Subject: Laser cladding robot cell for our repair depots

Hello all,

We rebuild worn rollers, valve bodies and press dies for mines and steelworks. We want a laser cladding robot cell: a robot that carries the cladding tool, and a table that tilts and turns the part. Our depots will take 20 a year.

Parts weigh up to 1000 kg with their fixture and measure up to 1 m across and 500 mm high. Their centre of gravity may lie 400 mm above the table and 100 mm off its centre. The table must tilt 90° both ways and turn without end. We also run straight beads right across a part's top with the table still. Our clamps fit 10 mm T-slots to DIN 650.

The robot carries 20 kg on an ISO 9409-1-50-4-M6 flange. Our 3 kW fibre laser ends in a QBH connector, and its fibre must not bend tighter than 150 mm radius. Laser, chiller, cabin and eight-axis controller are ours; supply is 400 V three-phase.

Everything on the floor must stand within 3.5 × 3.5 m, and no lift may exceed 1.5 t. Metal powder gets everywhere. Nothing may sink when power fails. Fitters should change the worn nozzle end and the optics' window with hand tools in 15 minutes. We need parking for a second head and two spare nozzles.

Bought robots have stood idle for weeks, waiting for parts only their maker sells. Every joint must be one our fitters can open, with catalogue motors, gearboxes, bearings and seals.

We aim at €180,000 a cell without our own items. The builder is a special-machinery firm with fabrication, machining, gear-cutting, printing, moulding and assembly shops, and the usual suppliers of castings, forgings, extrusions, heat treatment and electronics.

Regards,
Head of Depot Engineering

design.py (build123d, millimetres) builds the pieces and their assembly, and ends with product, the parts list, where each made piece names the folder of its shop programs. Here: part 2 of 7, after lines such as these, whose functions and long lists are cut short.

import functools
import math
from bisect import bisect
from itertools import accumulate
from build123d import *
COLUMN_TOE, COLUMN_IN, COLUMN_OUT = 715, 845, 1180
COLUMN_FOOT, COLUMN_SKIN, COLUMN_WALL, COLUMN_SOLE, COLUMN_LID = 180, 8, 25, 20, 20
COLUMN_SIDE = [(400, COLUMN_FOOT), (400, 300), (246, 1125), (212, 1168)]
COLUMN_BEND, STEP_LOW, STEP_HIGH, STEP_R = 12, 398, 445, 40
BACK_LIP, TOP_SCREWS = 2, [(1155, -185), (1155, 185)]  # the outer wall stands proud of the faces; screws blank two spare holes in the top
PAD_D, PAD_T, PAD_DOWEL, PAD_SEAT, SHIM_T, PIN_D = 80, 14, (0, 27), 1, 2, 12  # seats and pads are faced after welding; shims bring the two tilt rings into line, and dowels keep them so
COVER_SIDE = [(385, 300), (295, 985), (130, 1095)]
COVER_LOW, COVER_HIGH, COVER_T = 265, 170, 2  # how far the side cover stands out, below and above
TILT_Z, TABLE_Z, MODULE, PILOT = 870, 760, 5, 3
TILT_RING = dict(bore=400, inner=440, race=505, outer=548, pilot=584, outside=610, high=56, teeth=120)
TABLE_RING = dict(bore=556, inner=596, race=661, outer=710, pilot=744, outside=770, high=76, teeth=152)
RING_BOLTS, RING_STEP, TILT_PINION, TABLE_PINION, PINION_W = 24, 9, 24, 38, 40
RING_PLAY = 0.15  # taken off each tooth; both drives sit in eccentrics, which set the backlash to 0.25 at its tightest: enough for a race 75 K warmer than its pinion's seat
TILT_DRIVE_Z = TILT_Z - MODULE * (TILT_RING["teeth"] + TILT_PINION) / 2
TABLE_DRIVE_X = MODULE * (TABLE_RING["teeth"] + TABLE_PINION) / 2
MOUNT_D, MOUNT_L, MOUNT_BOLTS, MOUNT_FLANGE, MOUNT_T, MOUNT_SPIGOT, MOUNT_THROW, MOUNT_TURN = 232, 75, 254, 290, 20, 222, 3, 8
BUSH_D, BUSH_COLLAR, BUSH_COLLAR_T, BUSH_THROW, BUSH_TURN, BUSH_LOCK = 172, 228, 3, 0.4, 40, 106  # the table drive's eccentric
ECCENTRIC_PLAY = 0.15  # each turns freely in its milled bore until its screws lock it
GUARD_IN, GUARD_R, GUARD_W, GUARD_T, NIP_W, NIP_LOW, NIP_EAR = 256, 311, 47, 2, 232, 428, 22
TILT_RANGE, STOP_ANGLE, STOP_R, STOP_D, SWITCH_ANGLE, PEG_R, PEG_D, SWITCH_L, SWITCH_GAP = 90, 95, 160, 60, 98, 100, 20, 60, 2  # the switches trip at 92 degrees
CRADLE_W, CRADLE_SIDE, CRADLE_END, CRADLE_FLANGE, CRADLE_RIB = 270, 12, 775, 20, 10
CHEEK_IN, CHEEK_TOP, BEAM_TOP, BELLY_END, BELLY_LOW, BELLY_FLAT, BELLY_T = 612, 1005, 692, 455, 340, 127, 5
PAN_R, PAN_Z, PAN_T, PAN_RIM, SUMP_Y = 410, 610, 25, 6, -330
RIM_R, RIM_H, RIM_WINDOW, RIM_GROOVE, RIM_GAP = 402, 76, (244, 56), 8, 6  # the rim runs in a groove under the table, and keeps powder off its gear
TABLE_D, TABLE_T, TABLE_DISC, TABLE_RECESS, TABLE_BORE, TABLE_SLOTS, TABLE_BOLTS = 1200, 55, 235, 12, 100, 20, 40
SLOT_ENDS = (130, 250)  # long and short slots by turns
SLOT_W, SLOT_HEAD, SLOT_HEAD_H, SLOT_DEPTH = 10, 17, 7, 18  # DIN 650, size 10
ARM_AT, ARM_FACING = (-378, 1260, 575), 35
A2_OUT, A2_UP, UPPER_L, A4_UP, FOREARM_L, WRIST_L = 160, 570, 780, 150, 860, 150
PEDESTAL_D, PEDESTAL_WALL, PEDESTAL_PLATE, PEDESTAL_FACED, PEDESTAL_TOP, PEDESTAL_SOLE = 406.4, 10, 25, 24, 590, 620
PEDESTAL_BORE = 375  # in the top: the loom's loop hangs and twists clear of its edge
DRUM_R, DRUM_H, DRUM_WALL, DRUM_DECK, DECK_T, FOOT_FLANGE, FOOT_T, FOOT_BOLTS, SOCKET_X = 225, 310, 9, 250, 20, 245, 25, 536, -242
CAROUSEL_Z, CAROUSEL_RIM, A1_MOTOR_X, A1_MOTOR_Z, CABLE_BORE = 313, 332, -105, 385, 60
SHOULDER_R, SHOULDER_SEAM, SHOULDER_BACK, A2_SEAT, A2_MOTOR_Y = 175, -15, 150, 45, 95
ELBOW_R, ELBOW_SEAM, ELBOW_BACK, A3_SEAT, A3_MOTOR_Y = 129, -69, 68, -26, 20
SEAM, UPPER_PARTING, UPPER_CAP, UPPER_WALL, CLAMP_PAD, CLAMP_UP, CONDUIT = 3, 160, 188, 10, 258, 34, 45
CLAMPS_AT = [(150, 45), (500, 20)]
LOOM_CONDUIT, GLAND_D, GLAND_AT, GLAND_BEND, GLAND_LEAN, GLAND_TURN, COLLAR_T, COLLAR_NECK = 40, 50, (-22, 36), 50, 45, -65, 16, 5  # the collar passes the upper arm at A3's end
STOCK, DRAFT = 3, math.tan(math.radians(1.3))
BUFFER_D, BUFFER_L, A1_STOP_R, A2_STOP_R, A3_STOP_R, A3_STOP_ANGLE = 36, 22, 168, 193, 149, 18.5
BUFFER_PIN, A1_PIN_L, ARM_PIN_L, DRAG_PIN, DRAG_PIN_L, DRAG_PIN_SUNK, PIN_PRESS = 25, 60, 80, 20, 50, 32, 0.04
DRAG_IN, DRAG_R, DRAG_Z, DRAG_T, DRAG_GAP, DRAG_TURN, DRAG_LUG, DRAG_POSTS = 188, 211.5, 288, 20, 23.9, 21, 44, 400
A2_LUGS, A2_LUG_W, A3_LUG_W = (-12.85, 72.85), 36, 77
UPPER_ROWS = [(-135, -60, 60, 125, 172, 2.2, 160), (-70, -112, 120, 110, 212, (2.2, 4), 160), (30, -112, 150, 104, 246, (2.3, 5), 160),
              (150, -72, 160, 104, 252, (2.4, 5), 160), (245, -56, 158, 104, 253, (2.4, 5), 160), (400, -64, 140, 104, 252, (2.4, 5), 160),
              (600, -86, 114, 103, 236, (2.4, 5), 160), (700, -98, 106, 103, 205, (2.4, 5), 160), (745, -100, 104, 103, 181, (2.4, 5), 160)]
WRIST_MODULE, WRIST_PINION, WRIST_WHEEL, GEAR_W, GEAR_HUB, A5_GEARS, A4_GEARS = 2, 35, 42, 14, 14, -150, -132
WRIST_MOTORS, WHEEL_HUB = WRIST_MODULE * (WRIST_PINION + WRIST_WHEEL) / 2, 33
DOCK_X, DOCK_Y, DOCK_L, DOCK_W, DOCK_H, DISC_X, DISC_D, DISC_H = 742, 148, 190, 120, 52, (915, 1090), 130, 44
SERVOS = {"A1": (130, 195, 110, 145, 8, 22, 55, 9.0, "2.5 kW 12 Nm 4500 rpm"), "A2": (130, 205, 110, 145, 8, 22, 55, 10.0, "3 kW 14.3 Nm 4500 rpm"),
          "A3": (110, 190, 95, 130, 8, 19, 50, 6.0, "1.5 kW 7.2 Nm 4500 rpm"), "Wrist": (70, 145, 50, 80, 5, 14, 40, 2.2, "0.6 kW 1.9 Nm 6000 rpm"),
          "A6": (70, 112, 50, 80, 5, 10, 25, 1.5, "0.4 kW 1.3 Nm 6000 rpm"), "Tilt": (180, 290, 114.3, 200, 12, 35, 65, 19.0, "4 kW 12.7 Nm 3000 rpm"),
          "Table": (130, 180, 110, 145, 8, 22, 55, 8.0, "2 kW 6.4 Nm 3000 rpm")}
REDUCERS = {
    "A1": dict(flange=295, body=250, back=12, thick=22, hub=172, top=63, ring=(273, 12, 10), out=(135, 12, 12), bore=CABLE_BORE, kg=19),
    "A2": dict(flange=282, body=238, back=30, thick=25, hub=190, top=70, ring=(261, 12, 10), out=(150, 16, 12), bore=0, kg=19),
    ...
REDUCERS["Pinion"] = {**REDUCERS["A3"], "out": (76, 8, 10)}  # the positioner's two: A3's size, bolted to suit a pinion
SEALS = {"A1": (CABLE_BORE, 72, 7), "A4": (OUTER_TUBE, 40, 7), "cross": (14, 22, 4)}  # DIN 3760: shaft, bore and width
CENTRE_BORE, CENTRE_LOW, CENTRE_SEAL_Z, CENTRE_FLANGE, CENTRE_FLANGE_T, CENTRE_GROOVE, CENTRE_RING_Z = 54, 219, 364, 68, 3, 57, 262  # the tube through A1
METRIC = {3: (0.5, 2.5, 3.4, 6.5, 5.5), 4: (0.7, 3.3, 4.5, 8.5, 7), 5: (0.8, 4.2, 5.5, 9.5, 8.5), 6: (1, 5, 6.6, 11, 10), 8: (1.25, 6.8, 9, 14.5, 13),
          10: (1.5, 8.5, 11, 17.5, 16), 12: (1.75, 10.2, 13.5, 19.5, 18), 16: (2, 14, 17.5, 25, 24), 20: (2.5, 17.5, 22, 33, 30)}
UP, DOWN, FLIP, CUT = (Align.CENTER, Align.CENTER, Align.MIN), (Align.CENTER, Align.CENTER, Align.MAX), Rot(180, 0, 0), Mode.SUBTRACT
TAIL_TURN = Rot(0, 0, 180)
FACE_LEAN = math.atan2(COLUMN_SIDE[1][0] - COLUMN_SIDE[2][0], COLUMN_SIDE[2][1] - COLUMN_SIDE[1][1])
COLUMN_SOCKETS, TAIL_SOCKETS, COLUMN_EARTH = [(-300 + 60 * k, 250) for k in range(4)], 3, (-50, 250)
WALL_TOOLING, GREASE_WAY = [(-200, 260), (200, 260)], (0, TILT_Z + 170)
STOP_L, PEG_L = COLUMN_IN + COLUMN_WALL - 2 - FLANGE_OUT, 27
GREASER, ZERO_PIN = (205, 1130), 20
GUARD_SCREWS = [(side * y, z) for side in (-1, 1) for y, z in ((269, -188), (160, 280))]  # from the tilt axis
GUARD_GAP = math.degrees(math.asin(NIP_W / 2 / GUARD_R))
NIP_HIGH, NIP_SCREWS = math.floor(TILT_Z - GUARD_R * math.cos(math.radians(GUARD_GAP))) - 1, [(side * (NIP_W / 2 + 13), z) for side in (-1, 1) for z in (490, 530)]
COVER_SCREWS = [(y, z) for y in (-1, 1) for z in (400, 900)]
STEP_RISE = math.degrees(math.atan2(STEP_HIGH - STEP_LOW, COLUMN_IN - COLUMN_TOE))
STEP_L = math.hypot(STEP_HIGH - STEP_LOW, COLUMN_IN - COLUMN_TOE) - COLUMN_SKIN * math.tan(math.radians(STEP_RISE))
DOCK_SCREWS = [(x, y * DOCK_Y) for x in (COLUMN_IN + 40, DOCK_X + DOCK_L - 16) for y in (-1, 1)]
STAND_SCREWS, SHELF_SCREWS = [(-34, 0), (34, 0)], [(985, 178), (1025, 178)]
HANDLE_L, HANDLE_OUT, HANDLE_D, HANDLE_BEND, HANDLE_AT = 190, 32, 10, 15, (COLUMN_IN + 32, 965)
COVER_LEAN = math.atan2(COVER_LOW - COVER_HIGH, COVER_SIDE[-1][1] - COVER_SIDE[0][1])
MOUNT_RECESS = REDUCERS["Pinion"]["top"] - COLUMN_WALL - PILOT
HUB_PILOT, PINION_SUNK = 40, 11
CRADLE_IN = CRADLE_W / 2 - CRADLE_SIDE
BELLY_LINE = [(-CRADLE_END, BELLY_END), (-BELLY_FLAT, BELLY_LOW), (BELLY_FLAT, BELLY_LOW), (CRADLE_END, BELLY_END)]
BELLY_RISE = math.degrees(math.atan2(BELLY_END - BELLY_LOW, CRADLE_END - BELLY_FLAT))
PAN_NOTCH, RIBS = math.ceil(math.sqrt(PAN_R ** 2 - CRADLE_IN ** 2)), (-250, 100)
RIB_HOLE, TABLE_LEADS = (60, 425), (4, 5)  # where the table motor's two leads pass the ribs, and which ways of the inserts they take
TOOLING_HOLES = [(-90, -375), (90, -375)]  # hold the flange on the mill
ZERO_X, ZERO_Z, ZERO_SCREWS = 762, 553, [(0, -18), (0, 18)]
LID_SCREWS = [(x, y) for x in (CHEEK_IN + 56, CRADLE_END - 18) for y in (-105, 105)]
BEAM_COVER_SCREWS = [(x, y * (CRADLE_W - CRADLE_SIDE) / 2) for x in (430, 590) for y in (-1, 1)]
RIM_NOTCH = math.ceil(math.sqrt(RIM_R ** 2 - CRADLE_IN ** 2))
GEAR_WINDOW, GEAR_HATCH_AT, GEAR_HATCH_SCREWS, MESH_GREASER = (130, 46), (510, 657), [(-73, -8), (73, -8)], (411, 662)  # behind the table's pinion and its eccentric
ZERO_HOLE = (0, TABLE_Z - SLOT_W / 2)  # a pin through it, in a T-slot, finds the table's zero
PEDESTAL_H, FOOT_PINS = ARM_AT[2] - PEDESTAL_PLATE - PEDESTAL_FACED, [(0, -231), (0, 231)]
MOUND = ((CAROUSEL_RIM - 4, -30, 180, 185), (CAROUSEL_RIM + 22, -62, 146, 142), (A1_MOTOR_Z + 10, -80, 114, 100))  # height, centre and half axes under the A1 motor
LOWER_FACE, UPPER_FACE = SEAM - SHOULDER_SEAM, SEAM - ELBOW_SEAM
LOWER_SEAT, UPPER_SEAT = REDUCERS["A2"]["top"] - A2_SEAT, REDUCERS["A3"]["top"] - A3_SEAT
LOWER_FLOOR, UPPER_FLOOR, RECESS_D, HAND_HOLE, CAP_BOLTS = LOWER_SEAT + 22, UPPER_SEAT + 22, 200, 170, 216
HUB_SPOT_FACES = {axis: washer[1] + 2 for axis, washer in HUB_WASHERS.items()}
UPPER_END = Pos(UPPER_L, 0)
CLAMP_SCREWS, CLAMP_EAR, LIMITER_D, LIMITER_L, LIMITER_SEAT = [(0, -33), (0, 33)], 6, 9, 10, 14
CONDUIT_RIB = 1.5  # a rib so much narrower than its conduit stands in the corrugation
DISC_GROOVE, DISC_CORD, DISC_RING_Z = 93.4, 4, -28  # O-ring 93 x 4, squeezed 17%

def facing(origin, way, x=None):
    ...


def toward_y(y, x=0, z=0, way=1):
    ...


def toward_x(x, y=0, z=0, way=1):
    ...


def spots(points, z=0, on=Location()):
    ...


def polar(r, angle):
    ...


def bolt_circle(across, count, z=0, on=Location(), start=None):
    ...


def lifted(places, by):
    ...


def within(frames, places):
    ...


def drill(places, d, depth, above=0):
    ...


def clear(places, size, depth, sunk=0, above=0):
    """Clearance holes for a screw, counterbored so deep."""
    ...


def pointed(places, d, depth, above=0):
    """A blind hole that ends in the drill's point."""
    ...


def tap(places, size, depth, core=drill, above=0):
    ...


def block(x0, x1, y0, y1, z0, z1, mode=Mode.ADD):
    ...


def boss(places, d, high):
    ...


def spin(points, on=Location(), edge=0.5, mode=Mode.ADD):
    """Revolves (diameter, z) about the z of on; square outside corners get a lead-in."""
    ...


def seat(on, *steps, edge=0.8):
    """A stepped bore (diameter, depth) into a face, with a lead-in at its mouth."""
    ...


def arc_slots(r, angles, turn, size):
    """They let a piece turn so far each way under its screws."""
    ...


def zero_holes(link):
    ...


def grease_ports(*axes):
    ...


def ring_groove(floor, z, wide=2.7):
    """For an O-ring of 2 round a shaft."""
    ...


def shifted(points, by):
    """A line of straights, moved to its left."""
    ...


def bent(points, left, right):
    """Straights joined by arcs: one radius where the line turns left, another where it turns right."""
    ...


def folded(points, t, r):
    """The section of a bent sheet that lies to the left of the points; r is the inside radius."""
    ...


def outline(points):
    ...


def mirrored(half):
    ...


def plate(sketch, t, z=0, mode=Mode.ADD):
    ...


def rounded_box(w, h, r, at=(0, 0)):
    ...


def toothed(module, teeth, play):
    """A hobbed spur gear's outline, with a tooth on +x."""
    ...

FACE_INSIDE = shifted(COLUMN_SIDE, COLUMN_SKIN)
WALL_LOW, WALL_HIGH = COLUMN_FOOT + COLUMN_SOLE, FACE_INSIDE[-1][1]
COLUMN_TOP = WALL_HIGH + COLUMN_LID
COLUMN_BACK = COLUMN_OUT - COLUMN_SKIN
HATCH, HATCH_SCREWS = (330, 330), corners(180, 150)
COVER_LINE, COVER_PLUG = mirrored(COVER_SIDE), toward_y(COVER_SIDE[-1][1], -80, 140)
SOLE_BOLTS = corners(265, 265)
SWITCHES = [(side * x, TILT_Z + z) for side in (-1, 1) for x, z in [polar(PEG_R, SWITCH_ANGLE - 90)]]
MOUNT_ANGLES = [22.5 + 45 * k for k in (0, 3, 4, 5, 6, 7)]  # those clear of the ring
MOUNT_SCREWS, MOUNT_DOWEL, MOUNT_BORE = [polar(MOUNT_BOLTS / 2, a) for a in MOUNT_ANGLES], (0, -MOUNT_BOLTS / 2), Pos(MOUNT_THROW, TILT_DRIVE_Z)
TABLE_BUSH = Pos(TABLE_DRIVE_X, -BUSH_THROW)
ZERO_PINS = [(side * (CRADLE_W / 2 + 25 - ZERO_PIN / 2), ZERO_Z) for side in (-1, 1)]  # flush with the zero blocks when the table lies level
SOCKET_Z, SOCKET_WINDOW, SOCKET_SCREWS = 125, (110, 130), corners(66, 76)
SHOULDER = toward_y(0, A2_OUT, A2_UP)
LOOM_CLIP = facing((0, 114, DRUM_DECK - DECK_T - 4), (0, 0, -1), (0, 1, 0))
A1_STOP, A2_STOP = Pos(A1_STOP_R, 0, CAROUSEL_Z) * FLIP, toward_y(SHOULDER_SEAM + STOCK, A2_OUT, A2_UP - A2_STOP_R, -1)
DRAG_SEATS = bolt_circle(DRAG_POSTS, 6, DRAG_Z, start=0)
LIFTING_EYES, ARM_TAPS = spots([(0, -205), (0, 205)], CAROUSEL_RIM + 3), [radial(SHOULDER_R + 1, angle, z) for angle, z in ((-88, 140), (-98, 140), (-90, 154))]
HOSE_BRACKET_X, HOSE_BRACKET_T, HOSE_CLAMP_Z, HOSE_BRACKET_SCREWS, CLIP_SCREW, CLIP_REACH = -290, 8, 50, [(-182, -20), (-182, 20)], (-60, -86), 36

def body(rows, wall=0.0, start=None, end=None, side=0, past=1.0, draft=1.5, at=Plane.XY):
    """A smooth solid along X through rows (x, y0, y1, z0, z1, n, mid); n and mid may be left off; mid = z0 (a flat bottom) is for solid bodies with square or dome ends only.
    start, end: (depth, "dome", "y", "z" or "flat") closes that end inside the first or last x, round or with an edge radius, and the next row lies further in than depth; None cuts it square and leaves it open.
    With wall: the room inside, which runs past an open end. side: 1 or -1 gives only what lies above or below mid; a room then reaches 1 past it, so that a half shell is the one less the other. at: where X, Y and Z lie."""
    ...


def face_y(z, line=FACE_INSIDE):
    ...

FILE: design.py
def between_faces(low, high):
    """The room between a column's two faces, from low to high."""
    line = [(face_y(low), low), *[q for q in FACE_INSIDE if low < q[1] < high], (face_y(high), high)]
    back = [(-y, z) for y, z in line[::-1]]
    return Face(Wire([*bent(line, COLUMN_BEND, 0), Edge.make_line(line[-1], back[0]), *bent(back, COLUMN_BEND, 0), Edge.make_line(back[-1], line[0])]))


def make_column_face():
    with BuildPart() as p:
        extrude(Plane.YZ.offset(COLUMN_TOE) * folded(COLUMN_SIDE, COLUMN_SKIN, COLUMN_BEND), COLUMN_BACK - COLUMN_TOE, dir=(1, 0, 0))
        way = Vector(0, math.cos(FACE_LEAN), math.sin(FACE_LEAN))
        on_face = lambda x, z: Vector(x, face_y(STEP_LOW, COLUMN_SIDE) - (z - STEP_LOW) * math.tan(FACE_LEAN), z)
        notch = Wire.make_polygon([on_face(COLUMN_TOE, STEP_LOW), on_face(COLUMN_IN, STEP_HIGH), on_face(COLUMN_IN, 1300), on_face(COLUMN_TOE, 1300)])
        corner = notch.vertices().sort_by_distance(on_face(COLUMN_IN, STEP_HIGH))[0]
        extrude(Face(notch).fillet_2d(STEP_R, [corner]), 60, dir=way, both=True, mode=CUT)
    return p.part


def make_column_face_mirrored():
    with BuildPart() as p:
        add(make_column_face().mirror(Plane.XZ))
    return p.part


def make_column_sole():
    with BuildPart() as p:
        block(COLUMN_TOE, COLUMN_BACK, -FACE_INSIDE[0][0], FACE_INSIDE[0][0], 0, COLUMN_SOLE)
        plate(rounded_box(220, 560, 40, ((COLUMN_IN + COLUMN_OUT) / 2, 0)), COLUMN_SOLE, mode=CUT)
    return p.part


def pad(thick, pin):
    with BuildPart() as p:
        Cylinder(PAD_D / 2, thick, align=UP)
        clear([Pos(0, 0, thick)], 16, thick)
        drill(spots([PAD_DOWEL], thick), pin, thick)
    return p.part


def make_column_pad():
    return pad(PAD_T, PIN_D)


def make_column_shim():
    return pad(SHIM_T, PIN_D + 1)


def ring_bolts(ring, circle, z=0, on=Location(), count=RING_BOLTS):
    return bolt_circle(ring[circle], count, z, on)


def ring_wall(driven):
    """Carries a tilt ring in a recess on its z = 0 side."""
    front = Pos(0, TILT_Z) * FLIP
    with BuildPart() as p:
        plate(between_faces(WALL_LOW, WALL_HIGH), COLUMN_WALL)
        drill([front], TILT_RING["race"] - 1 + 0.1, PILOT)
        drill(ring_bolts(TILT_RING, "inner", 0, front), 12, COLUMN_WALL)
        drill([Pos(GREASER[0] if driven else -GREASER[0], GREASER[1], COLUMN_WALL)], 10, COLUMN_WALL)
        drill(spots(GUARD_SCREWS, COLUMN_WALL, Pos(0, TILT_Z)), 6, COLUMN_WALL)
        drill(spots(ZERO_PINS, COLUMN_WALL), 10, COLUMN_WALL)
        if driven:
            drill([front], TILT_RING["bore"] - 20, COLUMN_WALL)
            drill(lifted([MOUNT_BORE], COLUMN_WALL), MOUNT_SPIGOT, COLUMN_WALL)
            drill(spots(MOUNT_SCREWS, COLUMN_WALL, MOUNT_BORE), 10, COLUMN_WALL)
            drill(spots([MOUNT_DOWEL], COLUMN_WALL, MOUNT_BORE), PIN_D, COLUMN_WALL)
            drill(spots(NIP_SCREWS, COLUMN_WALL), 6, COLUMN_WALL)
        else:
            with BuildSketch():  # its ends stop the cradle's pin
                SlotArc(Edge.make_circle(STOP_R, Plane((0, TILT_Z)), -90 - STOP_ANGLE, -90 + STOP_ANGLE), STOP_D + 4)
            extrude(amount=COLUMN_WALL, mode=CUT)
            drill(spots(SWITCHES, COLUMN_WALL), 12, COLUMN_WALL)
            clear(spots([GREASE_WAY, *WALL_TOOLING], COLUMN_WALL), 8, COLUMN_WALL)
    return p.part


def make_drive_wall():
    return ring_wall(True)


def make_tail_wall():
    return ring_wall(False)


def cover_screws():
    return [(side * (face_y(z) - 18), z) for side, z in COVER_SCREWS]


def outer_wall(driven):
    with BuildPart() as p:
        plate(outline(mirrored([*shifted(COLUMN_SIDE, -BACK_LIP), (FACE_INSIDE[-1][0], COLUMN_TOP)])), COLUMN_SKIN)
        plate(rounded_box(*HATCH, 30, (0, TILT_DRIVE_Z if driven else TILT_Z - 100)), COLUMN_SKIN, mode=CUT)
        if driven:
            drill(spots([*cover_screws(), COLUMN_EARTH], COLUMN_SKIN), 6, COLUMN_SKIN)
        else:
            drill(spots(HATCH_SCREWS, COLUMN_SKIN, Pos(0, TILT_Z - 100)), 6, COLUMN_SKIN)
        drill(spots(COLUMN_SOCKETS if driven else COLUMN_SOCKETS[:TAIL_SOCKETS], COLUMN_SKIN), 20, COLUMN_SKIN)
    return p.part


def make_drive_back():
    return outer_wall(True)


def make_tail_back():
    return outer_wall(False)


def make_hatch_cover():
    with BuildPart() as p:
        plate(rounded_box(HATCH[0] + 60, HATCH[1] + 40, 12), 2)
        clear(spots(HATCH_SCREWS, 2), 6, 2)
    return p.part


def make_toe_plate():
    with BuildPart() as p:
        plate(between_faces(WALL_LOW, STEP_LOW - COLUMN_SKIN - 2), COLUMN_SKIN)
    return p.part


def make_step_plate():
    low, high = face_y(STEP_LOW - COLUMN_SKIN * math.sin(FACE_LEAN)), face_y(STEP_LOW + STEP_L * math.sin(math.radians(STEP_RISE)))
    with BuildPart() as p:
        plate(outline([(0, -low), (STEP_L, -high), (STEP_L, high), (0, low)]), COLUMN_SKIN, -COLUMN_SKIN)
    return p.part


def make_drive_step_plate():
    """Cut away under the pinion and its hood."""
    with BuildPart() as p:
        add(make_step_plate())
        plate(rounded_box(2 * GUARD_W + 10, NIP_W + 8, 5, (STEP_L, 0)), COLUMN_SKIN, -COLUMN_SKIN, CUT)
    return p.part


def make_ring_guard():
    """Lies on the wall round a tilt ring, open below."""
    with BuildPart() as p:
        with BuildSketch():
            Circle(GUARD_R)
            for y, z in GUARD_SCREWS:
                with Locations(Pos(y, z) * Rot(0, 0, math.degrees(math.atan2(z, y))) * Pos(-15, 0)):
                    SlotCenterToCenter(30, 18)
            Circle(GUARD_IN, mode=CUT)
            Rectangle(NIP_W + 4, GUARD_R, align=(Align.CENTER, Align.MAX), mode=CUT)
        extrude(amount=GUARD_T)
        clear(spots(GUARD_SCREWS, GUARD_T), 6, GUARD_T)
    return p.part


def round_the_guard(points):
    """Revolves (radius, z) from one side of the guard's opening to the other."""
    with BuildPart() as p:
        revolve(Rot(0, 0, GUARD_GAP - 90) * (Plane.XZ * outline(points)), Axis.Z, 360 - 2 * GUARD_GAP)
    return p.part


def make_guard_band():
    return round_the_guard([(GUARD_R - GUARD_T, GUARD_T), (GUARD_R, GUARD_T), (GUARD_R, GUARD_W), (GUARD_R - GUARD_T, GUARD_W)])


def make_pinion_hood():  # shuts the guard's opening round the pinion; z out from the wall, y up
    half, front = NIP_W / 2 - GUARD_T, GUARD_W - 1
    with BuildPart() as p:
        line = [(-half - GUARD_T - NIP_EAR, 0), (-half, 0), (-half, front), (half, front), (half, 0), (half + GUARD_T + NIP_EAR, 0)]
        extrude(Plane.XZ.offset(-NIP_LOW) * folded(line, GUARD_T, 2), NIP_HIGH - NIP_LOW, dir=(0, 1, 0))
        block(-NIP_W, NIP_W, NIP_LOW, STEP_HIGH + 5, 0, 6, CUT)
        drill([Pos(0, TILT_Z, front + GUARD_T)], TILT_RING["pilot"] + 8, GUARD_T)
        clear(spots(NIP_SCREWS, GUARD_T), 6, GUARD_T)
    return p.part


def make_column_top():
    with BuildPart() as p:
        block(COLUMN_IN, COLUMN_BACK, -FACE_INSIDE[-1][0], FACE_INSIDE[-1][0], -COLUMN_LID, 0)
        drill(spots(DOCK_SCREWS + SHELF_SCREWS), 8, COLUMN_LID)
        drill(spots([(x, 0) for x in DISC_X]), 10, COLUMN_LID)
        drill(spots(TOP_SCREWS), 6, COLUMN_LID)
    return p.part


def make_column_handle():
    with BuildPart() as p:
        path = Wire(bent([(0, -HANDLE_L / 2), (HANDLE_OUT, -HANDLE_L / 2), (HANDLE_OUT, HANDLE_L / 2), (0, HANDLE_L / 2)], HANDLE_BEND, 0))
        with BuildSketch(Plane((0, -HANDLE_L / 2), z_dir=(1, 0, 0))):
            Circle(HANDLE_D / 2)
        sweep(path=path)
    return p.part


def cover_out(z):
    return COVER_LOW + (COVER_HIGH - COVER_LOW) * (z - COVER_SIDE[0][1]) / (COVER_SIDE[-1][1] - COVER_SIDE[0][1])

def make_side_cover():
    with BuildPart() as p:
        plate(folded(COVER_LINE, COVER_T, 3), COVER_LOW + 5)
        extrude(Plane.YZ * outline([(0, cover_out(0)), (1200, cover_out(1200)), (1200, 400), (0, 400)]), 500, both=True, mode=CUT)
        drill([COVER_PLUG], METRIC[8][3], COVER_T)
    return p.part


def cover_room(stretch, gap):
    """The outline inside the side cover, stretched in height for a leaning plate."""
    line = [(y, COVER_SIDE[0][1] + (z - COVER_SIDE[0][1]) * stretch) for y, z in shifted(COVER_LINE, COVER_T + gap)]
    return Face(Wire([*bent(line, 4, 0), Edge.make_line(line[-1], line[0])]))


def make_side_cover_end():
    with BuildPart() as p:
        plate(Pos(0, -COVER_SIDE[0][1]) * cover_room(1 / math.cos(COVER_LEAN), 0.1), COVER_T, -COVER_T)
        for y, z in cover_screws():  # ways for the key
            drill([Pos(y, (z - COVER_SIDE[0][1]) / math.cos(COVER_LEAN))], 14, COVER_T)
    return p.part


def make_side_cover_frame():
    with BuildPart() as p:
        plate(cover_room(1, 0), 3)
        plate(outline(mirrored([(face_y(z) - 36, z) for z in (320, 970)] + [(120, 1060)])), 3, mode=CUT)
        clear(spots(cover_screws(), 3), 6, 3)
    return p.part


def tilt_mount_bores(less=0):
    """Diameter and floor: for the reducer's flange, its case and the motor."""
    unit = REDUCERS["Pinion"]
    return [(unit["flange"] + 3 - less, -MOUNT_RECESS), (unit["body"] + 0.05 - less, -MOUNT_RECESS - unit["back"] - 2), (SERVOS["Tilt"][2] + 0.05 - less, -MOUNT_L)]


def tilt_mount_blank():
    with BuildPart() as p:
        spin([(0, -MOUNT_L), (MOUNT_D, -MOUNT_L), (MOUNT_D, -MOUNT_T), (MOUNT_FLANGE, -MOUNT_T), (MOUNT_FLANGE, 0), (MOUNT_SPIGOT - ECCENTRIC_PLAY, 0), (MOUNT_SPIGOT - ECCENTRIC_PLAY, MOUNT_T), (0, MOUNT_T)])
        for d, floor in tilt_mount_bores(2 * MOUNT_THROW + 2):
            drill([Pos(0, 0, MOUNT_T)], d, MOUNT_T - floor)
    return p.part


def make_tilt_mount():  # its spigot takes the tooth force; turned in its slots, it moves the pinion 0.4 in or out, and is then dowelled
    drive = Pos(MOUNT_THROW, 0)
    with BuildPart() as p:
        add(tilt_mount_blank())
        for d, floor in tilt_mount_bores():
            drill(lifted([drive], MOUNT_T), d, MOUNT_T - floor)
        tap(bolt_circle(*REDUCERS["Pinion"]["ring"][:2], -MOUNT_RECESS, drive), 8, 18)
        tap(bolt_circle(SERVOS["Tilt"][3], 4, 0, drive * Pos(0, 0, -MOUNT_L) * FLIP), 12, 22)
        plate(arc_slots(MOUNT_BOLTS / 2, MOUNT_ANGLES, MOUNT_TURN, 10), MOUNT_T, -MOUNT_T, CUT)
        drill(spots([MOUNT_DOWEL]), PIN_D, MOUNT_T)
        grease_ports("Tilt")
    return p.part


def pinion(teeth, recess=0):
    """The screws' heads lie sunk: in a turned recess where the rim has room for one, else each in its counterbore."""
    circle, count, size = REDUCERS["Pinion"]["out"]
    with BuildPart() as p:
        plate(toothed(MODULE, teeth, RING_PLAY), PINION_W)
        spin([(0, 0), (HUB_PILOT + 1.6, 0), (HUB_PILOT, 0.8), (HUB_PILOT, PINION_W), (0, PINION_W)], edge=0, mode=CUT)
        clear(bolt_circle(circle, count, PINION_W), size, PINION_W, PINION_SUNK)
        if recess:
            drill([Pos(0, 0, PINION_W)], recess, PINION_SUNK)
    return p.part


def make_tilt_pinion():
    return pinion(TILT_PINION)


def make_table_pinion():
    return pinion(TABLE_PINION, 104)


def race(ring, side, geared=False, holes=RING_BOLTS):
    """One race of a four-point slewing ring. The inner stands on z = 0, the outer ends at the ring's height."""
    high, way, middle = ring["high"], ring["race"], ring["high"] / 2
    groove = lambda d: [(d, middle - 7), (d + 14, middle), (d, middle + 7)]
    with BuildPart() as p:
        if side == "inner":
            spin([(ring["bore"], 0), (way - 1, 0), *groove(way - 1), (way - 1, high - RING_STEP), (ring["bore"], high - RING_STEP)])
            clear(ring_bolts(ring, "inner", high - RING_STEP), 12, high - RING_STEP, 13)
        else:
            spin([(way - 0.9, RING_STEP), *groove(way - 0.9), (way - 0.9, high), (ring["pilot"], high), (ring["pilot"], RING_STEP)][::-1])
            with BuildSketch(Plane.XY.offset(RING_STEP)):
                add(toothed(MODULE, ring["teeth"], RING_PLAY)) if geared else Circle(ring["outside"] / 2 - 5)
                Circle(ring["pilot"] / 2 - 4, mode=CUT)
            extrude(amount=PINION_W - 2)
            drill(ring_bolts(ring, "outer", high, count=holes), 12, 28)
    return p.part


# Cradle. Its plates are drawn flat, with y up and the floor at y = 0.

def belly_screws(y):
    """Along the belly's upper face, pointing down and out."""
    return [turn * Pos(BELLY_FLAT, 0, BELLY_LOW) * Rot(0, -BELLY_RISE, 0) * Pos(run, way * y) * FLIP for turn, way in ((Location(), 1), (TAIL_TURN, -1)) for run in (50, 330, 610)]


def make_cradle_side():
    upright = Location(Plane.XZ).inverse() * Pos(0, -CRADLE_SIDE / 2)
    with BuildPart() as p:
        plate(outline(mirrored([(BELLY_FLAT, BELLY_LOW), (CRADLE_END, BELLY_END), (CRADLE_END, CHEEK_TOP), (CHEEK_IN, CHEEK_TOP), (CHEEK_IN, BEAM_TOP),
                                (RIM_NOTCH, BEAM_TOP), (RIM_NOTCH, PAN_Z + PAN_T), (PAN_NOTCH, PAN_Z + PAN_T), (PAN_NOTCH, PAN_Z)])), CRADLE_SIDE)
        tap(within(upright, belly_screws(0)), 6, 14)
        tap(within(upright, spots([(side * x, 0) for side in (-1, 1) for x in (430, 590)], BEAM_TOP)), 5, 12)
        drill([Pos(side * ZERO_X, ZERO_Z + y, CRADLE_SIDE) for side in (-1, 1) for _, y in ZERO_SCREWS], 6, CRADLE_SIDE)
    return p.part


def make_cradle_back():  # the table's mesh is greased, gauged and set through it, with the table on
    hatch = Pos(-GEAR_HATCH_AT[0], GEAR_HATCH_AT[1])
    with BuildPart() as p:
        add(make_cradle_side())
        plate(hatch * rounded_box(*GEAR_WINDOW, 8), CRADLE_SIDE, mode=CUT)
        drill(spots(GEAR_HATCH_SCREWS, CRADLE_SIDE, hatch), 6, CRADLE_SIDE)
        drill([Pos(-MESH_GREASER[0], MESH_GREASER[1], CRADLE_SIDE)], 10, CRADLE_SIDE)
    return p.part


def make_gear_hatch():
    with BuildPart() as p:
        plate(rounded_box(GEAR_WINDOW[0] + 34, GEAR_WINDOW[1] + 10, 5), 2)
        clear(spots(GEAR_HATCH_SCREWS, 2), 6, 2)
    return p.part


def flange_bolts(z):
    """Those of the outer race's holes that the beam leaves free."""
    return [at for at in ring_bolts(TILT_RING, "outer", z) if abs(at.position.X) > CRADLE_W / 2 + 14 or at.position.Y > 0]


def make_cradle_flange():
    with BuildPart() as p:
        with BuildSketch():
            Circle(TILT_RING["outside"] / 2)
            Rectangle(CRADLE_W, TILT_Z - BELLY_END, align=(Align.CENTER, Align.MAX))
            Circle(CABLE_BORE / 2, mode=CUT)
        extrude(amount=CRADLE_FLANGE)
        plate(Face(Wire.make_circle(TILT_RING["pilot"] / 2 + 0.05), [Wire.make_circle(TILT_RING["race"] / 2 - 6)]), PILOT, CRADLE_FLANGE - PILOT, CUT)
        clear(flange_bolts(CRADLE_FLANGE), 12, CRADLE_FLANGE)
        clear(spots(TOOLING_HOLES, CRADLE_FLANGE), 8, CRADLE_FLANGE)
    return p.part


def make_stop_pin():
    with BuildPart() as p:
        Cylinder(STOP_D / 2, STOP_L, align=UP)
    return p.part


def make_switch_peg():
    with BuildPart() as p:
        Cylinder(PEG_D / 2, PEG_L, align=UP)
    return p.part


def make_cheek_wall():
    with BuildPart() as p:
        block(-CRADLE_IN, CRADLE_IN, PAN_Z, CHEEK_TOP, 0, CRADLE_RIB)
        drill(spots([ZERO_HOLE], CRADLE_RIB), SLOT_W, CRADLE_RIB)
    return p.part


def make_cheek_top():
    with BuildPart() as p:
        block(CHEEK_IN + CRADLE_RIB, CRADLE_END, -CRADLE_IN, CRADLE_IN, -CRADLE_RIB, 0)
        plate(rounded_box(80, 160, 15, (CRADLE_END - 62, 0)), CRADLE_RIB, -CRADLE_RIB, CUT)
        drill(spots(LID_SCREWS), 8, CRADLE_RIB)
    return p.part


def make_cheek_lid():
    with BuildPart() as p:
        block(CHEEK_IN + 38, CRADLE_END - 1, -CRADLE_W / 2 + 4, CRADLE_W / 2 - 4, 0, 5)
        clear(spots(LID_SCREWS, 5), 8, 5)
    return p.part


def make_cradle_rib():
    with BuildPart() as p:
        block(-CRADLE_IN, CRADLE_IN, BELLY_LOW + 35, PAN_Z, 0, CRADLE_RIB)
        drill(spots([RIB_HOLE], CRADLE_RIB), CABLE_BORE, CRADLE_RIB)
    return p.part


def table_unit_bolts(z=0):
    """The table reducer's flange holes that its motor neck leaves free."""
    return [at for at in bolt_circle(*REDUCERS["Pinion"]["ring"][:2], z) if at.position.X > -40]


def make_pan_floor():
    top = Pos(0, 0, PAN_T)
    with BuildPart() as p:
        with BuildSketch():
            Circle(PAN_R)
            Rectangle(2 * CHEEK_IN, 2 * CRADLE_IN)
            Circle(190, mode=CUT)
        extrude(amount=PAN_T)
        drill([top], TABLE_RING["race"] - 1 + 0.1, PILOT)
        drill(ring_bolts(TABLE_RING, "inner", PAN_T), 12, PAN_T)
        drill([top * TABLE_BUSH], BUSH_D, PAN_T)
        drill([top * TABLE_BUSH * Pos(BUSH_LOCK, 0)], 6, PAN_T)
        drill(within(Pos(TABLE_DRIVE_X, 0), table_unit_bolts(PAN_T)), 8, PAN_T)
        drill([top * Pos(0, SUMP_Y - 32)], 40, PAN_T)
    return p.part


def make_pan_rim():
    with BuildPart() as p:
        with BuildSketch(Plane.XZ):
            with Locations((RIM_R - PAN_RIM, 0)):
                Rectangle(PAN_RIM, RIM_H, align=Align.MIN)
        revolve(axis=Axis.Z, revolution_arc=180)
        half = math.degrees(RIM_WINDOW[0] / 2 / RIM_R)  # the pinion reaches through, under the beam's cover
        plate(outline([(0, 0), polar(2 * RIM_R, 90 - half), polar(2 * RIM_R, 90 + half)]), RIM_WINDOW[1], mode=CUT)
    return p.part


def table_bush_blank():
    with BuildPart() as p:
        bore = REDUCERS["Pinion"]["body"] - 2
        spin([(bore, 1 - PAN_T), (BUSH_D - ECCENTRIC_PLAY, 1 - PAN_T), (BUSH_D - ECCENTRIC_PLAY, 0), (BUSH_COLLAR, 0), (BUSH_COLLAR, BUSH_COLLAR_T), (bore, BUSH_COLLAR_T)], edge=0)
    return p.part


def make_table_bush():  # turned by its slot, it moves the table's pinion 0.26 in or out
    with BuildPart() as p:
        add(table_bush_blank())
        drill([Pos(0, BUSH_THROW, BUSH_COLLAR_T)], REDUCERS["Pinion"]["body"] + 0.05, PAN_T + BUSH_COLLAR_T)
        plate(arc_slots(BUSH_LOCK, [0], BUSH_TURN, 6), BUSH_COLLAR_T, mode=CUT)
    return p.part


def make_sump():
    with BuildPart() as p:
        spin([(150, 0), (150, -8), (56, -52), (20, -52), (20, -34), (124, -4), (124, 0)], edge=0)
    return p.part


def make_belly():
    with BuildPart() as p:
        extrude(Plane.XZ * folded(BELLY_LINE[::-1], BELLY_T, 8), CRADLE_W / 2, both=True)
        clear(lifted(belly_screws((CRADLE_W - CRADLE_SIDE) / 2) + belly_screws((CRADLE_SIDE - CRADLE_W) / 2), BELLY_T), 6, BELLY_T)
    return p.part


def make_beam_cover():
    with BuildPart() as p:
        block(RIM_NOTCH, CHEEK_IN - 1, -CRADLE_W / 2, CRADLE_W / 2, 0, 3)
        drill([Pos(0, 0, 3)], 2 * RIM_R + 2, 3)
        clear(spots(BEAM_COVER_SCREWS, 3), 5, 3)
    return p.part


def make_zero_block():
    """The cradle is at its zero when this face is flush with the pin on the column."""
    with BuildPart() as p:
        plate(rounded_box(44, 64, 4, (9, 0)), 25)
        clear(spots(ZERO_SCREWS, 25), 6, 25, 7)
    return p.part


def slot(end):
    """A T-slot's throat and head, from its inner end out through the rim."""
    with BuildPart() as p:
        for wide, high in ((SLOT_W, SLOT_DEPTH), (SLOT_HEAD, SLOT_HEAD_H)):
            with BuildSketch(Plane.XY.offset(-SLOT_DEPTH)):
                with Locations(((end + TABLE_D / 2 + 20) / 2, 0)):
                    SlotCenterToCenter(TABLE_D / 2 + 20 - end, wide)
            extrude(amount=high)
    return p.part


def make_table():
    with BuildPart() as p:
        Cylinder(TABLE_D / 2, TABLE_T, align=DOWN)
        drill([Location()], TABLE_DISC + 0.5, TABLE_RECESS)
        seat(Pos(0, 0, -TABLE_RECESS), (TABLE_BORE, TABLE_T), edge=1.5)
        drill([Pos(0, 0, -TABLE_T) * FLIP], TABLE_RING["pilot"] + 0.1, PILOT)
        plate(Face(Wire.make_circle(RIM_R + RIM_GAP), [Wire.make_circle(RIM_R - PAN_RIM - RIM_GAP)]), RIM_GROOVE, -TABLE_T, CUT)
        clear(ring_bolts(TABLE_RING, "outer", count=TABLE_BOLTS), 12, TABLE_T, 20)
        for k, end in enumerate(SLOT_ENDS):
            with PolarLocations(0, TABLE_SLOTS // 2, 90 + k * 360 / TABLE_SLOTS):
                add(slot(end), mode=CUT)
    return p.part


def make_centre_disc():
    """Its O-ring holds it in the tilted table; a suction cup lifts it."""
    low, high = DISC_RING_Z - 2.7, DISC_RING_Z + 2.7
    with BuildPart() as p:
        spin([(0, -40), (TABLE_BORE - 0.1, -40), (TABLE_BORE - 0.1, -TABLE_RECESS), (TABLE_DISC, -TABLE_RECESS), (TABLE_DISC, 0), (86, 0), (83, -1.5), (0, -1.5)], edge=1)
        spin([(DISC_GROOVE, low), (TABLE_BORE, low), (TABLE_BORE, high), (DISC_GROOVE, high)], edge=0, mode=CUT)
    return p.part


# Pedestal

def make_pedestal_sole():
    with BuildPart() as p:
        plate(rounded_box(PEDESTAL_SOLE, PEDESTAL_SOLE, 30), PEDESTAL_PLATE)
        clear(spots(SOLE_BOLTS, PEDESTAL_PLATE), 20, PEDESTAL_PLATE)
        drill([Pos(0, 0, PEDESTAL_PLATE)], 340, PEDESTAL_PLATE)
    return p.part


def make_pedestal_tube():
    with BuildPart() as p:
        Cylinder(PEDESTAL_D / 2, PEDESTAL_H, align=UP)
        Cylinder(PEDESTAL_D / 2 - PEDESTAL_WALL, PEDESTAL_H, align=UP, mode=CUT)
    return p.part


def make_pedestal_top():
    with BuildPart() as p:
        with BuildSketch():
            RegularPolygon(PEDESTAL_TOP / 2, 8, major_radius=False, rotation=22.5)
            Circle(PEDESTAL_BORE / 2, mode=CUT)
        extrude(amount=PEDESTAL_FACED)
        drill(bolt_circle(FOOT_BOLTS, 4, PEDESTAL_FACED, Rot(0, 0, ARM_FACING)), 20, PEDESTAL_FACED)
        drill(spots(FOOT_PINS, PEDESTAL_FACED, Rot(0, 0, ARM_FACING - 90)), PIN_D, PEDESTAL_FACED)
    return p.part


# The arm's castings. Each *_casting() is the piece as it leaves the sand; make_*() machines it.

def motor_seat(name, on, depth):
    """Spigot bore and four threads for a servo."""
    _, _, spigot, circle, size = SERVOS[name][:5]
    seat(on, (spigot + 0.05, depth))
    tap(bolt_circle(circle, 4, 0, on), size, max(depth, 2 * size))


def reducer_seat(name, on, room=2):
    """Spigot bore and threads for a reducer's case."""
    unit = REDUCERS[name]
    seat(on, (unit["body"] + 0.05, unit["back"] + room))
    tap(bolt_circle(*unit["ring"][:2], 0, on), unit["ring"][2], 2 * unit["ring"][2] + 3 * (name in ("A3", "A5")))


def foot_outside():
    with BuildPart() as p:
        spin([(0, -STOCK), (2 * FOOT_FLANGE + 2, -STOCK), (2 * FOOT_FLANGE, FOOT_T - 7), (2 * FOOT_FLANGE - 8, FOOT_T - 3), (2 * (DRUM_R + 8), FOOT_T), (2 * (DRUM_R + 3), FOOT_T + 6),
              (2 * DRUM_R - 6, DRUM_H + STOCK), (2 * (DRUM_R - DRUM_WALL - 6), DRUM_H + STOCK), (2 * (DRUM_R - DRUM_WALL - 8), DRUM_DECK + 2), (2 * (DRUM_R - DRUM_WALL - 14), DRUM_DECK - 4),
              (220, DRUM_DECK - 4), (200, DRUM_DECK + PILOT + STOCK), (0, DRUM_DECK + PILOT + STOCK)], edge=0)
        for at, d in [(DRAG_SEATS[0] * Pos(-5, 0), 47)] + [(at, 25) for at in DRAG_SEATS[1:]]:  # the stop pin's post merges with the wall
            spin([(0, DRUM_DECK - DRAG_Z - 6), (d + 3, DRUM_DECK - DRAG_Z - 6), (d, STOCK), (0, STOCK)], at, 0)
        with BuildSketch(Plane.XY.offset(-STOCK)):
            with PolarLocations(FOOT_BOLTS / 2 - 15, 4, 45):
                RectangleRounded(84, 70, 24)
        extrude(amount=FOOT_T + 2 * STOCK, taper=2)
        with BuildSketch(Plane.XY.offset(-STOCK)):
            with Locations((SOCKET_X + 14.5, 0)):
                RectangleRounded(40, 176, 6)
        with BuildSketch(Plane.XY.offset(SOCKET_Z + 95)):
            with Locations((SOCKET_X + 15.6, 0)):
                RectangleRounded(34, 166, 6)
        loft()
        with BuildSketch(Plane.XY.offset(-STOCK)):
            with Locations((SOCKET_X + 39, 0)):
                RectangleRounded(50, 170, 6)
        extrude(amount=SOCKET_Z + 95, taper=1.2)
    return p.part


def foot_core(prints=0):
    under = DRUM_DECK - DECK_T - 4
    with BuildPart() as p:
        spin([(0, -STOCK - prints), (2 * (DRUM_R - DRUM_WALL + 3 - prints / 20), -STOCK - prints), *[(2 * (DRUM_R - DRUM_WALL + 3), -STOCK)] * bool(prints), (2 * (DRUM_R - DRUM_WALL - 2), under - STOCK - 10),
              (2 * (DRUM_R - DRUM_WALL - 12), under - STOCK), (CABLE_BORE - 4, under - STOCK), (CABLE_BORE - 6, DRUM_DECK + PILOT + STOCK), *[(CABLE_BORE - 10, DRUM_DECK + PILOT + STOCK + prints)] * bool(prints), (0, DRUM_DECK + PILOT + STOCK + prints)], edge=0)
        extrude(toward_x(SOCKET_X + 6, 0, SOCKET_Z) * rounded_box(SOCKET_WINDOW[0] - 6, SOCKET_WINDOW[1] - 6, 9), 50)
    return p.part


@functools.cache
def foot_casting():
    with BuildPart() as p:
        add(foot_outside())
        add(foot_core(), mode=CUT)
    return p.part


def foot_hub_bolts():
    return bolt_circle(*REDUCERS["A1"]["out"][:2], 0, Pos(0, 0, DRUM_DECK - DECK_T - 4) * FLIP)


def make_foot():
    socket = toward_x(SOCKET_X, 0, SOCKET_Z, -1)
    with BuildPart() as p:
        add(foot_casting())
        block(-400, 400, -400, 400, -10, 0, CUT)
        block(-400, 400, -400, 400, DRUM_H, DRUM_H + 10, CUT)
        block(-400, SOCKET_X, -100, 100, -10, DRUM_H, CUT)
        drill([Pos(0, 0, DRUM_DECK + 10)], REDUCERS["A1"]["hub"] + 0.05, 10)
        clear(foot_hub_bolts(), 12, DECK_T + 4, above=STOCK + 1)
        clear(bolt_circle(FOOT_BOLTS, 4, FOOT_T), 20, FOOT_T, above=STOCK)
        pointed(spots(FOOT_PINS, 0, FLIP), PIN_D, 12)
        drill([Pos(0, 0, DRUM_H)], 2 * DRAG_R + 1, DRUM_H - DRAG_Z)
        pointed(DRAG_SEATS[:1], DRAG_PIN, DRAG_PIN_SUNK + 1)
        drill([Pos(0, 0, DRUM_DECK)], CENTRE_FLANGE + 1, CENTRE_FLANGE_T)
        drill([Pos(0, 0, DRUM_DECK)], CABLE_BORE + 2, DECK_T + 10)
        drill([LOOM_CLIP], 40, 0, above=STOCK)
        tap([LOOM_CLIP], 6, 12)
        zero_holes("foot")
        extrude(socket * rounded_box(*SOCKET_WINDOW, 12), -48, mode=CUT)
        tap(spots(SOCKET_SCREWS, 0, socket), 6, 12)
    return p.part


def make_drag_ring():  # slides on the foot's posts; its ends stop at a pin
    with BuildPart() as p:
        with BuildSketch():
            Circle(DRAG_R)
            Circle(DRAG_IN, mode=CUT)
            Polygon((0, 0), polar(2 * DRAG_R, -DRAG_GAP), polar(2 * DRAG_R, DRAG_GAP), align=None, mode=CUT)
            with Locations((BUFFER_D / 2 - A1_STOP_R, 0)):
                RectangleRounded(48, DRAG_LUG, 4, align=(Align.MAX, Align.CENTER))
        extrude(amount=DRAG_T)
    return p.part


def make_centre_tube():  # shuts A1's gear room off from the cables, and is their smooth liner; the reducer's hub clamps its flange
    d, top, low = CABLE_BORE - 0.05, CENTRE_SEAL_Z + SEALS["A1"][2] - 0.5, DRUM_DECK - CENTRE_FLANGE_T
    with BuildPart() as p:
        spin([(CENTRE_BORE, CENTRE_LOW), (d, CENTRE_LOW), (d, low), (CENTRE_FLANGE, low), (CENTRE_FLANGE, DRUM_DECK), (d, DRUM_DECK), (d, top), (CENTRE_BORE, top)], edge=1)
        ring_groove(CENTRE_GROOVE, CENTRE_RING_Z)
    return p.part


@functools.cache
def carousel_outside():
    lean = lambda y: 2 * (SHOULDER_R - abs(y) * DRAFT)
    with BuildPart() as p:
        spin([(0, CAROUSEL_Z - 10), (2 * DRUM_R, CAROUSEL_Z - 10), (2 * DRUM_R, CAROUSEL_RIM - 3), (2 * DRUM_R - 36, CAROUSEL_RIM + 10), (0, CAROUSEL_RIM + 10)], edge=0)
        extrude(Plane.YZ * outline([(0, CAROUSEL_RIM + 8), (230, CAROUSEL_RIM + 3), (230, 400), (-230, 400), (-230, CAROUSEL_RIM + 3)]), 300, both=True, mode=CUT)
        for z, x, a, b in MOUND:
            with BuildSketch(Plane.XY.offset(z)):
                with Locations((x, 0)):
                    Ellipse(a, b)
        loft()
        for side in (1, -1):  # stock, with draft from the parting
            extrude(Plane.YZ * outline([(0, CAROUSEL_Z - 5.3), (side * 230, CAROUSEL_Z - 1.2), (side * 230, 200), (0, 200)]), 300, both=True, mode=CUT)
            extrude(Plane.YZ * outline([(0, A1_MOTOR_Z + 4), (side * 130, A1_MOTOR_Z + 1.5), (side * 130, 420), (0, 420)]), 300, both=True, mode=CUT)
        spin([(0, SHOULDER_SEAM - STOCK), (lean(SHOULDER_SEAM - STOCK), SHOULDER_SEAM - STOCK), (lean(0), 0), (lean(SHOULDER_BACK - 6), SHOULDER_BACK - 6), (lean(SHOULDER_BACK) - 12, SHOULDER_BACK), (0, SHOULDER_BACK)], SHOULDER, 0)
        for y, less in ((SHOULDER_SEAM + 1, 0.4), (0, 0), (SHOULDER_BACK - 22, 3)):  # neck
            with BuildSketch(Plane.XZ.offset(-y)):
                Polygon((42 + less, CAROUSEL_RIM - 6), (168 - less, CAROUSEL_RIM - 6), (190 - less, 440), (60 + less, 470), align=None)
        loft(ruled=True)
        for y, less in ((SHOULDER_SEAM + 2, 0.4), (0, 0), (12, 0.4)):  # front rib
            with BuildSketch(Plane.XZ.offset(-y)):
                Polygon((150, CAROUSEL_RIM - 8), (216 - less, CAROUSEL_RIM - 8), (262 - less, 440), (150, 440), align=None)
        loft(ruled=True)
        spin([(0, A2_MOTOR_Y + STOCK), (200, A2_MOTOR_Y + STOCK), (208, A2_MOTOR_Y - 1), (300, A2_MOTOR_Y - 1), (314, A2_MOTOR_Y + 6), (320, SHOULDER_BACK + 1), (0, SHOULDER_BACK + 1)], SHOULDER, 0, CUT)
        for y, w, h in ((14, 68, 34), (SHOULDER_BACK - 20, 78, 42)):  # pocket in the neck
            with BuildSketch(Plane.XZ.offset(-y)):
                with Locations((112, 370)):
                    RectangleRounded(w, h, 10)
        loft(mode=CUT)
        spin([(0, SHOULDER_SEAM + 2), (BUFFER_D + 11, SHOULDER_SEAM + 2), (BUFFER_D + 12, 0), (BUFFER_D + 8, ARM_PIN_L - 10), (0, ARM_PIN_L - 10)], toward_y(0, A2_OUT, A2_UP - A2_STOP_R), 0)  # round the stop pins
        for y, less in ((-30, 0.8), (0, 0), (30, 0.8)):
            with BuildSketch(Plane.XZ.offset(-y)):
                with Locations((A1_STOP_R, CAROUSEL_RIM + 8)):
                    RectangleRounded(60 - 2 * less, 32 - 2 * less, 8)
        loft(ruled=True)
    return p.part


def shoulder_core(prints=0):
    unit, mouth = REDUCERS["A2"], SHOULDER_SEAM - STOCK - prints
    with BuildPart() as p:
        spin([(0, mouth), (unit["flange"] - prints / 20, mouth), (unit["flange"] + 1, 0), (unit["flange"] - 2, A2_SEAT - STOCK), (unit["body"] - 5, A2_SEAT - STOCK),
              (unit["body"] - 8, A2_SEAT + unit["back"] - 1), (0, A2_SEAT + unit["back"] - 1)], SHOULDER, 0)
    return p.part


def mound_core(prints=0):
    unit = REDUCERS["A1"]
    with BuildPart() as p:
        for z, x, a, b in ((CAROUSEL_Z + 26, -62, 128, 120), (CAROUSEL_Z + 39, -68, 122, 116), (A1_MOTOR_Z - 22, -72, 112, 108)):
            with BuildSketch(Plane.XY.offset(z)):
                with Locations((x, 0)):
                    Ellipse(a, b)
        loft(ruled=True)
        block(34, 100, -200, 200, CAROUSEL_Z, A1_MOTOR_Z, CUT)
        spin([(0, CAROUSEL_Z - 6 - prints), (unit["body"] - 6, CAROUSEL_Z - 6 - prints), (unit["body"] - 6, CAROUSEL_Z + unit["back"] - 1), (0, CAROUSEL_Z + unit["back"] - 1)], edge=0)
        boss([Pos(-45, 0, CAROUSEL_Z)], 140, 30)
    return p.part


@functools.cache
def carousel_casting():
    with BuildPart() as p:
        add(carousel_outside())
        add([shoulder_core(10), mound_core(10)], mode=CUT)
    return p.part

def make_carousel():
    under = Pos(0, 0, CAROUSEL_Z) * FLIP
    with BuildPart() as p:
        add(carousel_casting())
        block(-300, 300, -300, 300, 280, CAROUSEL_Z, CUT)
        block(-300, A1_MOTOR_X + 69, -150, 150, A1_MOTOR_Z, A1_MOTOR_Z + 8, CUT)
        drill([toward_y(SHOULDER_SEAM - 10, A2_OUT, A2_UP, -1)], 2 * SHOULDER_R + 4, 10)
        drill([toward_y(SHOULDER_SEAM, A2_OUT, A2_UP, -1)], REDUCERS["A2"]["flange"] + 6, A2_SEAT - SHOULDER_SEAM)
        reducer_seat("A2", toward_y(A2_SEAT, A2_OUT, A2_UP, -1))
        drill([toward_y(A2_MOTOR_Y + 10, A2_OUT, A2_UP)], 230, 10)
        motor_seat("A2", toward_y(A2_MOTOR_Y, A2_OUT, A2_UP), 20)
        reducer_seat("A1", under)
        drill([under], CABLE_BORE, A1_MOTOR_Z - CAROUSEL_Z + 5)
        drill([under * Pos(A1_MOTOR_X, 0, -REDUCERS["A1"]["back"] - 2)], 38, 20)
        motor_seat("A1", Pos(A1_MOTOR_X, 0, A1_MOTOR_Z), 24)
        tap(spots(HOSE_BRACKET_SCREWS, A1_MOTOR_Z), 8, 18)
        tap(spots([CLIP_SCREW], A1_MOTOR_Z), 6, 12)
        drill([A2_STOP], BUFFER_D + 4, 0, above=8)
        pointed([A1_STOP], BUFFER_PIN, A1_PIN_L - BUFFER_L + 1)
        pointed([A2_STOP], BUFFER_PIN, ARM_PIN_L - BUFFER_L + 1)
        drill([under], SEALS["A1"][1], CENTRE_SEAL_Z + SEALS["A1"][2] - CAROUSEL_Z)
        grease_ports("A1", "A2")
        tap(LIFTING_EYES, 10, 12, pointed, above=6)
        zero_holes("carousel")
    return p.part


def make_hose_bracket():  # holds the foot of the dress conduit clear of the drum and its socket
    with BuildPart() as p:
        line = [(HOSE_BRACKET_X, HOSE_CLAMP_Z + 26), (HOSE_BRACKET_X, 0), (HOSE_BRACKET_SCREWS[0][0] + 11, 0)]
        extrude(Plane.XZ * folded(line, HOSE_BRACKET_T, 12), 45, both=True)
        clear(spots(HOSE_BRACKET_SCREWS, HOSE_BRACKET_T), 8, HOSE_BRACKET_T)
        drill(spots(CLAMP_SCREWS, 0, facing((HOSE_BRACKET_X, 0, HOSE_CLAMP_Z), (-1, 0, 0), (0, 0, 1))), 6, HOSE_BRACKET_T)
    return p.part


def stop_lug(wide, inner, outer, low, high):
    """A rib on +x that grows toward the parting, for draft."""
    with BuildPart() as p:
        for z in (low, high):
            with BuildSketch(Plane.XY.offset(z)):
                with Locations(((inner + outer) / 2, 0)):
                    RectangleRounded(outer - inner + 2 * (z - low) * DRAFT, wide + 2 * (z - low) * DRAFT, 3)
        loft()
    return p.part


@functools.cache
def upper_arm_outside():
    lower, upper = lambda z: 2 * (SHOULDER_R - (UPPER_PARTING - z) * DRAFT) + 4, lambda z: 2 * (ELBOW_R + 2 - abs(UPPER_PARTING - z) * DRAFT)
    with BuildPart() as p:
        add(body(UPPER_ROWS))
        spin([(0, LOWER_FACE - STOCK), (lower(LOWER_FACE - STOCK), LOWER_FACE - STOCK), (lower(UPPER_PARTING + 2), UPPER_PARTING + 2), (lower(UPPER_PARTING) - 10, UPPER_PARTING + 9), (240, UPPER_PARTING + 18), (0, UPPER_PARTING + 18)], edge=0)
        spin([(0, UPPER_FACE - STOCK), (upper(UPPER_FACE - STOCK), UPPER_FACE - STOCK), (upper(UPPER_PARTING), UPPER_PARTING + 2), (upper(UPPER_CAP + STOCK), UPPER_CAP + STOCK), (0, UPPER_CAP + STOCK)], UPPER_END, 0)
        spin([(0, UPPER_CAP + STOCK), (2 * ELBOW_R + 4, UPPER_CAP + STOCK), (2 * ELBOW_R + 8, UPPER_CAP + 50), (0, UPPER_CAP + 50)], UPPER_END, 0, CUT)
        for angle, high in zip(A2_LUGS, (UPPER_PARTING - 20, UPPER_PARTING + 4)):
            add(Rot(0, 0, angle) * stop_lug(A2_LUG_W, SHOULDER_R - 10, A2_STOP_R + 1, LOWER_FACE + 3, high))
        add(UPPER_END * TAIL_TURN * stop_lug(A3_LUG_W, ELBOW_R - 14, A3_STOP_R + 1, UPPER_FACE + 3, UPPER_PARTING - 40))
        for at in spots(CLAMPS_AT):
            spin([(0, 225), (96, 225), (88, CLAMP_PAD + STOCK), (0, CLAMP_PAD + STOCK)], at, 0)
    return p.part


@functools.cache
def upper_arm_core(top=275):
    with BuildPart() as p:
        add(body(UPPER_ROWS[1:-1], UPPER_WALL, past=0))
        spin([(0, UPPER_CAP - 12), (2 * ELBOW_R + 8, UPPER_CAP - 12), (2 * ELBOW_R + 26, UPPER_CAP - 3), (2 * ELBOW_R + 30, top), (0, top)], UPPER_END, 0, CUT)
        spin([(0, LOWER_FACE - 25), (108, LOWER_FACE - 25), (112, LOWER_FLOOR + STOCK), (190, LOWER_FLOOR + STOCK), (220, LOWER_FLOOR - 12), (2 * SHOULDER_R - 40, LOWER_FLOOR - 12), (2 * SHOULDER_R - 22, LOWER_FLOOR - 3), (2 * SHOULDER_R - 18, UPPER_PARTING - 8),
              (2 * SHOULDER_R - 34, UPPER_PARTING - 1), (RECESS_D, UPPER_PARTING + 6), (RECESS_D - 6, top), (0, top)], edge=0)
        spin([(0, UPPER_FACE - 25), (HUB_PILOT + 4, UPPER_FACE - 25), (HUB_PILOT + 6, UPPER_FLOOR + STOCK), (140, UPPER_FLOOR + STOCK), (170, UPPER_FLOOR - 12), (2 * ELBOW_R - 36, UPPER_FLOOR - 12), (2 * ELBOW_R - 20, UPPER_FLOOR - 4), (2 * ELBOW_R - 18, UPPER_CAP - 22),
              (2 * ELBOW_R - 30, UPPER_CAP - 16), (HAND_HOLE, UPPER_CAP - 16), (HAND_HOLE - 5, top), (0, top)], UPPER_END, 0)
    return p.part


@functools.cache
def upper_arm_casting():
    with BuildPart() as p:
        add(upper_arm_outside())
        add(upper_arm_core(), mode=CUT)
    return p.part


def make_upper_arm():
    with BuildPart() as p:
        add(upper_arm_casting())
        for at, face, rest, floor, name in ((Location(), LOWER_FACE, LOWER_SEAT, LOWER_FLOOR, "A2"), (UPPER_END, UPPER_FACE, UPPER_SEAT, UPPER_FLOOR, "A3")):
            unit = REDUCERS[name]
            drill([at * Pos(0, 0, face)], 2 * SHOULDER_R + 10, 10)
            seat(at * Pos(0, 0, face) * FLIP, (unit["hub"] + 0.05, rest - face))
            holes = bolt_circle(*unit["out"][:2], floor, at)
            drill(holes, HUB_SPOT_FACES[name], 0, above=STOCK + 1)
            clear(holes, unit["out"][2], floor - rest)
        drill([UPPER_END * Pos(0, 0, UPPER_CAP + 40)], 2 * ELBOW_R + 10, 40)
        drill(bolt_circle(CAP_BOLTS, 6, UPPER_CAP, UPPER_END), 5, 16)
        for at in spots(CLAMPS_AT, CLAMP_PAD):
            drill(lifted([at], 10), 100, 10)
            tap(spots(CLAMP_SCREWS, 0, at), 6, 13)
        tap(ARM_TAPS, 8, 22, pointed, above=3)
        zero_holes("upper arm")
    return p.part


def make_upper_arm_cap():
    with BuildPart() as p:
        Cylinder(ELBOW_R - 1, 4, align=UP)
        clear(bolt_circle(CAP_BOLTS, 6, 4), 5, 4)
        drill([Pos(*GLAND_AT, 4)], GLAND_D + 0.5, 4)
    return p.part


def clamp_half(low, high):
    with BuildPart() as p:
        with BuildSketch(Plane.YZ):
            with Locations((0, CLAMP_UP)):
                Circle(CONDUIT / 2 + 9)
            Rectangle(84, CLAMP_UP + CLAMP_EAR, align=(Align.CENTER, Align.MIN))
        extrude(amount=24, both=True)
        spin([(0, -24), (CONDUIT + 1, -24), (CONDUIT + 1, -1), (CONDUIT - CONDUIT_RIB, -1), (CONDUIT - CONDUIT_RIB, 1), (CONDUIT + 1, 1), (CONDUIT + 1, 24), (0, 24)], toward_x(0, 0, CLAMP_UP), 0, CUT)
        drill(spots(CLAMP_SCREWS, CLAMP_UP + CLAMP_EAR), LIMITER_D + 0.4, CLAMP_UP + CLAMP_EAR)
        drill(spots(CLAMP_SCREWS, CLAMP_UP + CLAMP_EAR), 14, 0, above=30)
        block(-30, 30, -50, 50, low, high, Mode.INTERSECT)
    return p.part


def make_conduit_clamp():
    return clamp_half(0, CLAMP_UP)


def make_clamp_cap():
    return clamp_half(CLAMP_UP, 2 * CLAMP_UP)


def gearbox_room():
    with BuildSketch() as s:
        Circle(WRIST_MODULE * (WRIST_WHEEL + 2) / 2 + 2.5)
        SlotCenterToCenter(2 * WRIST_MOTORS, WRIST_MODULE * (WRIST_PINION + 2) + 6, rotation=90)
    return s.sketch
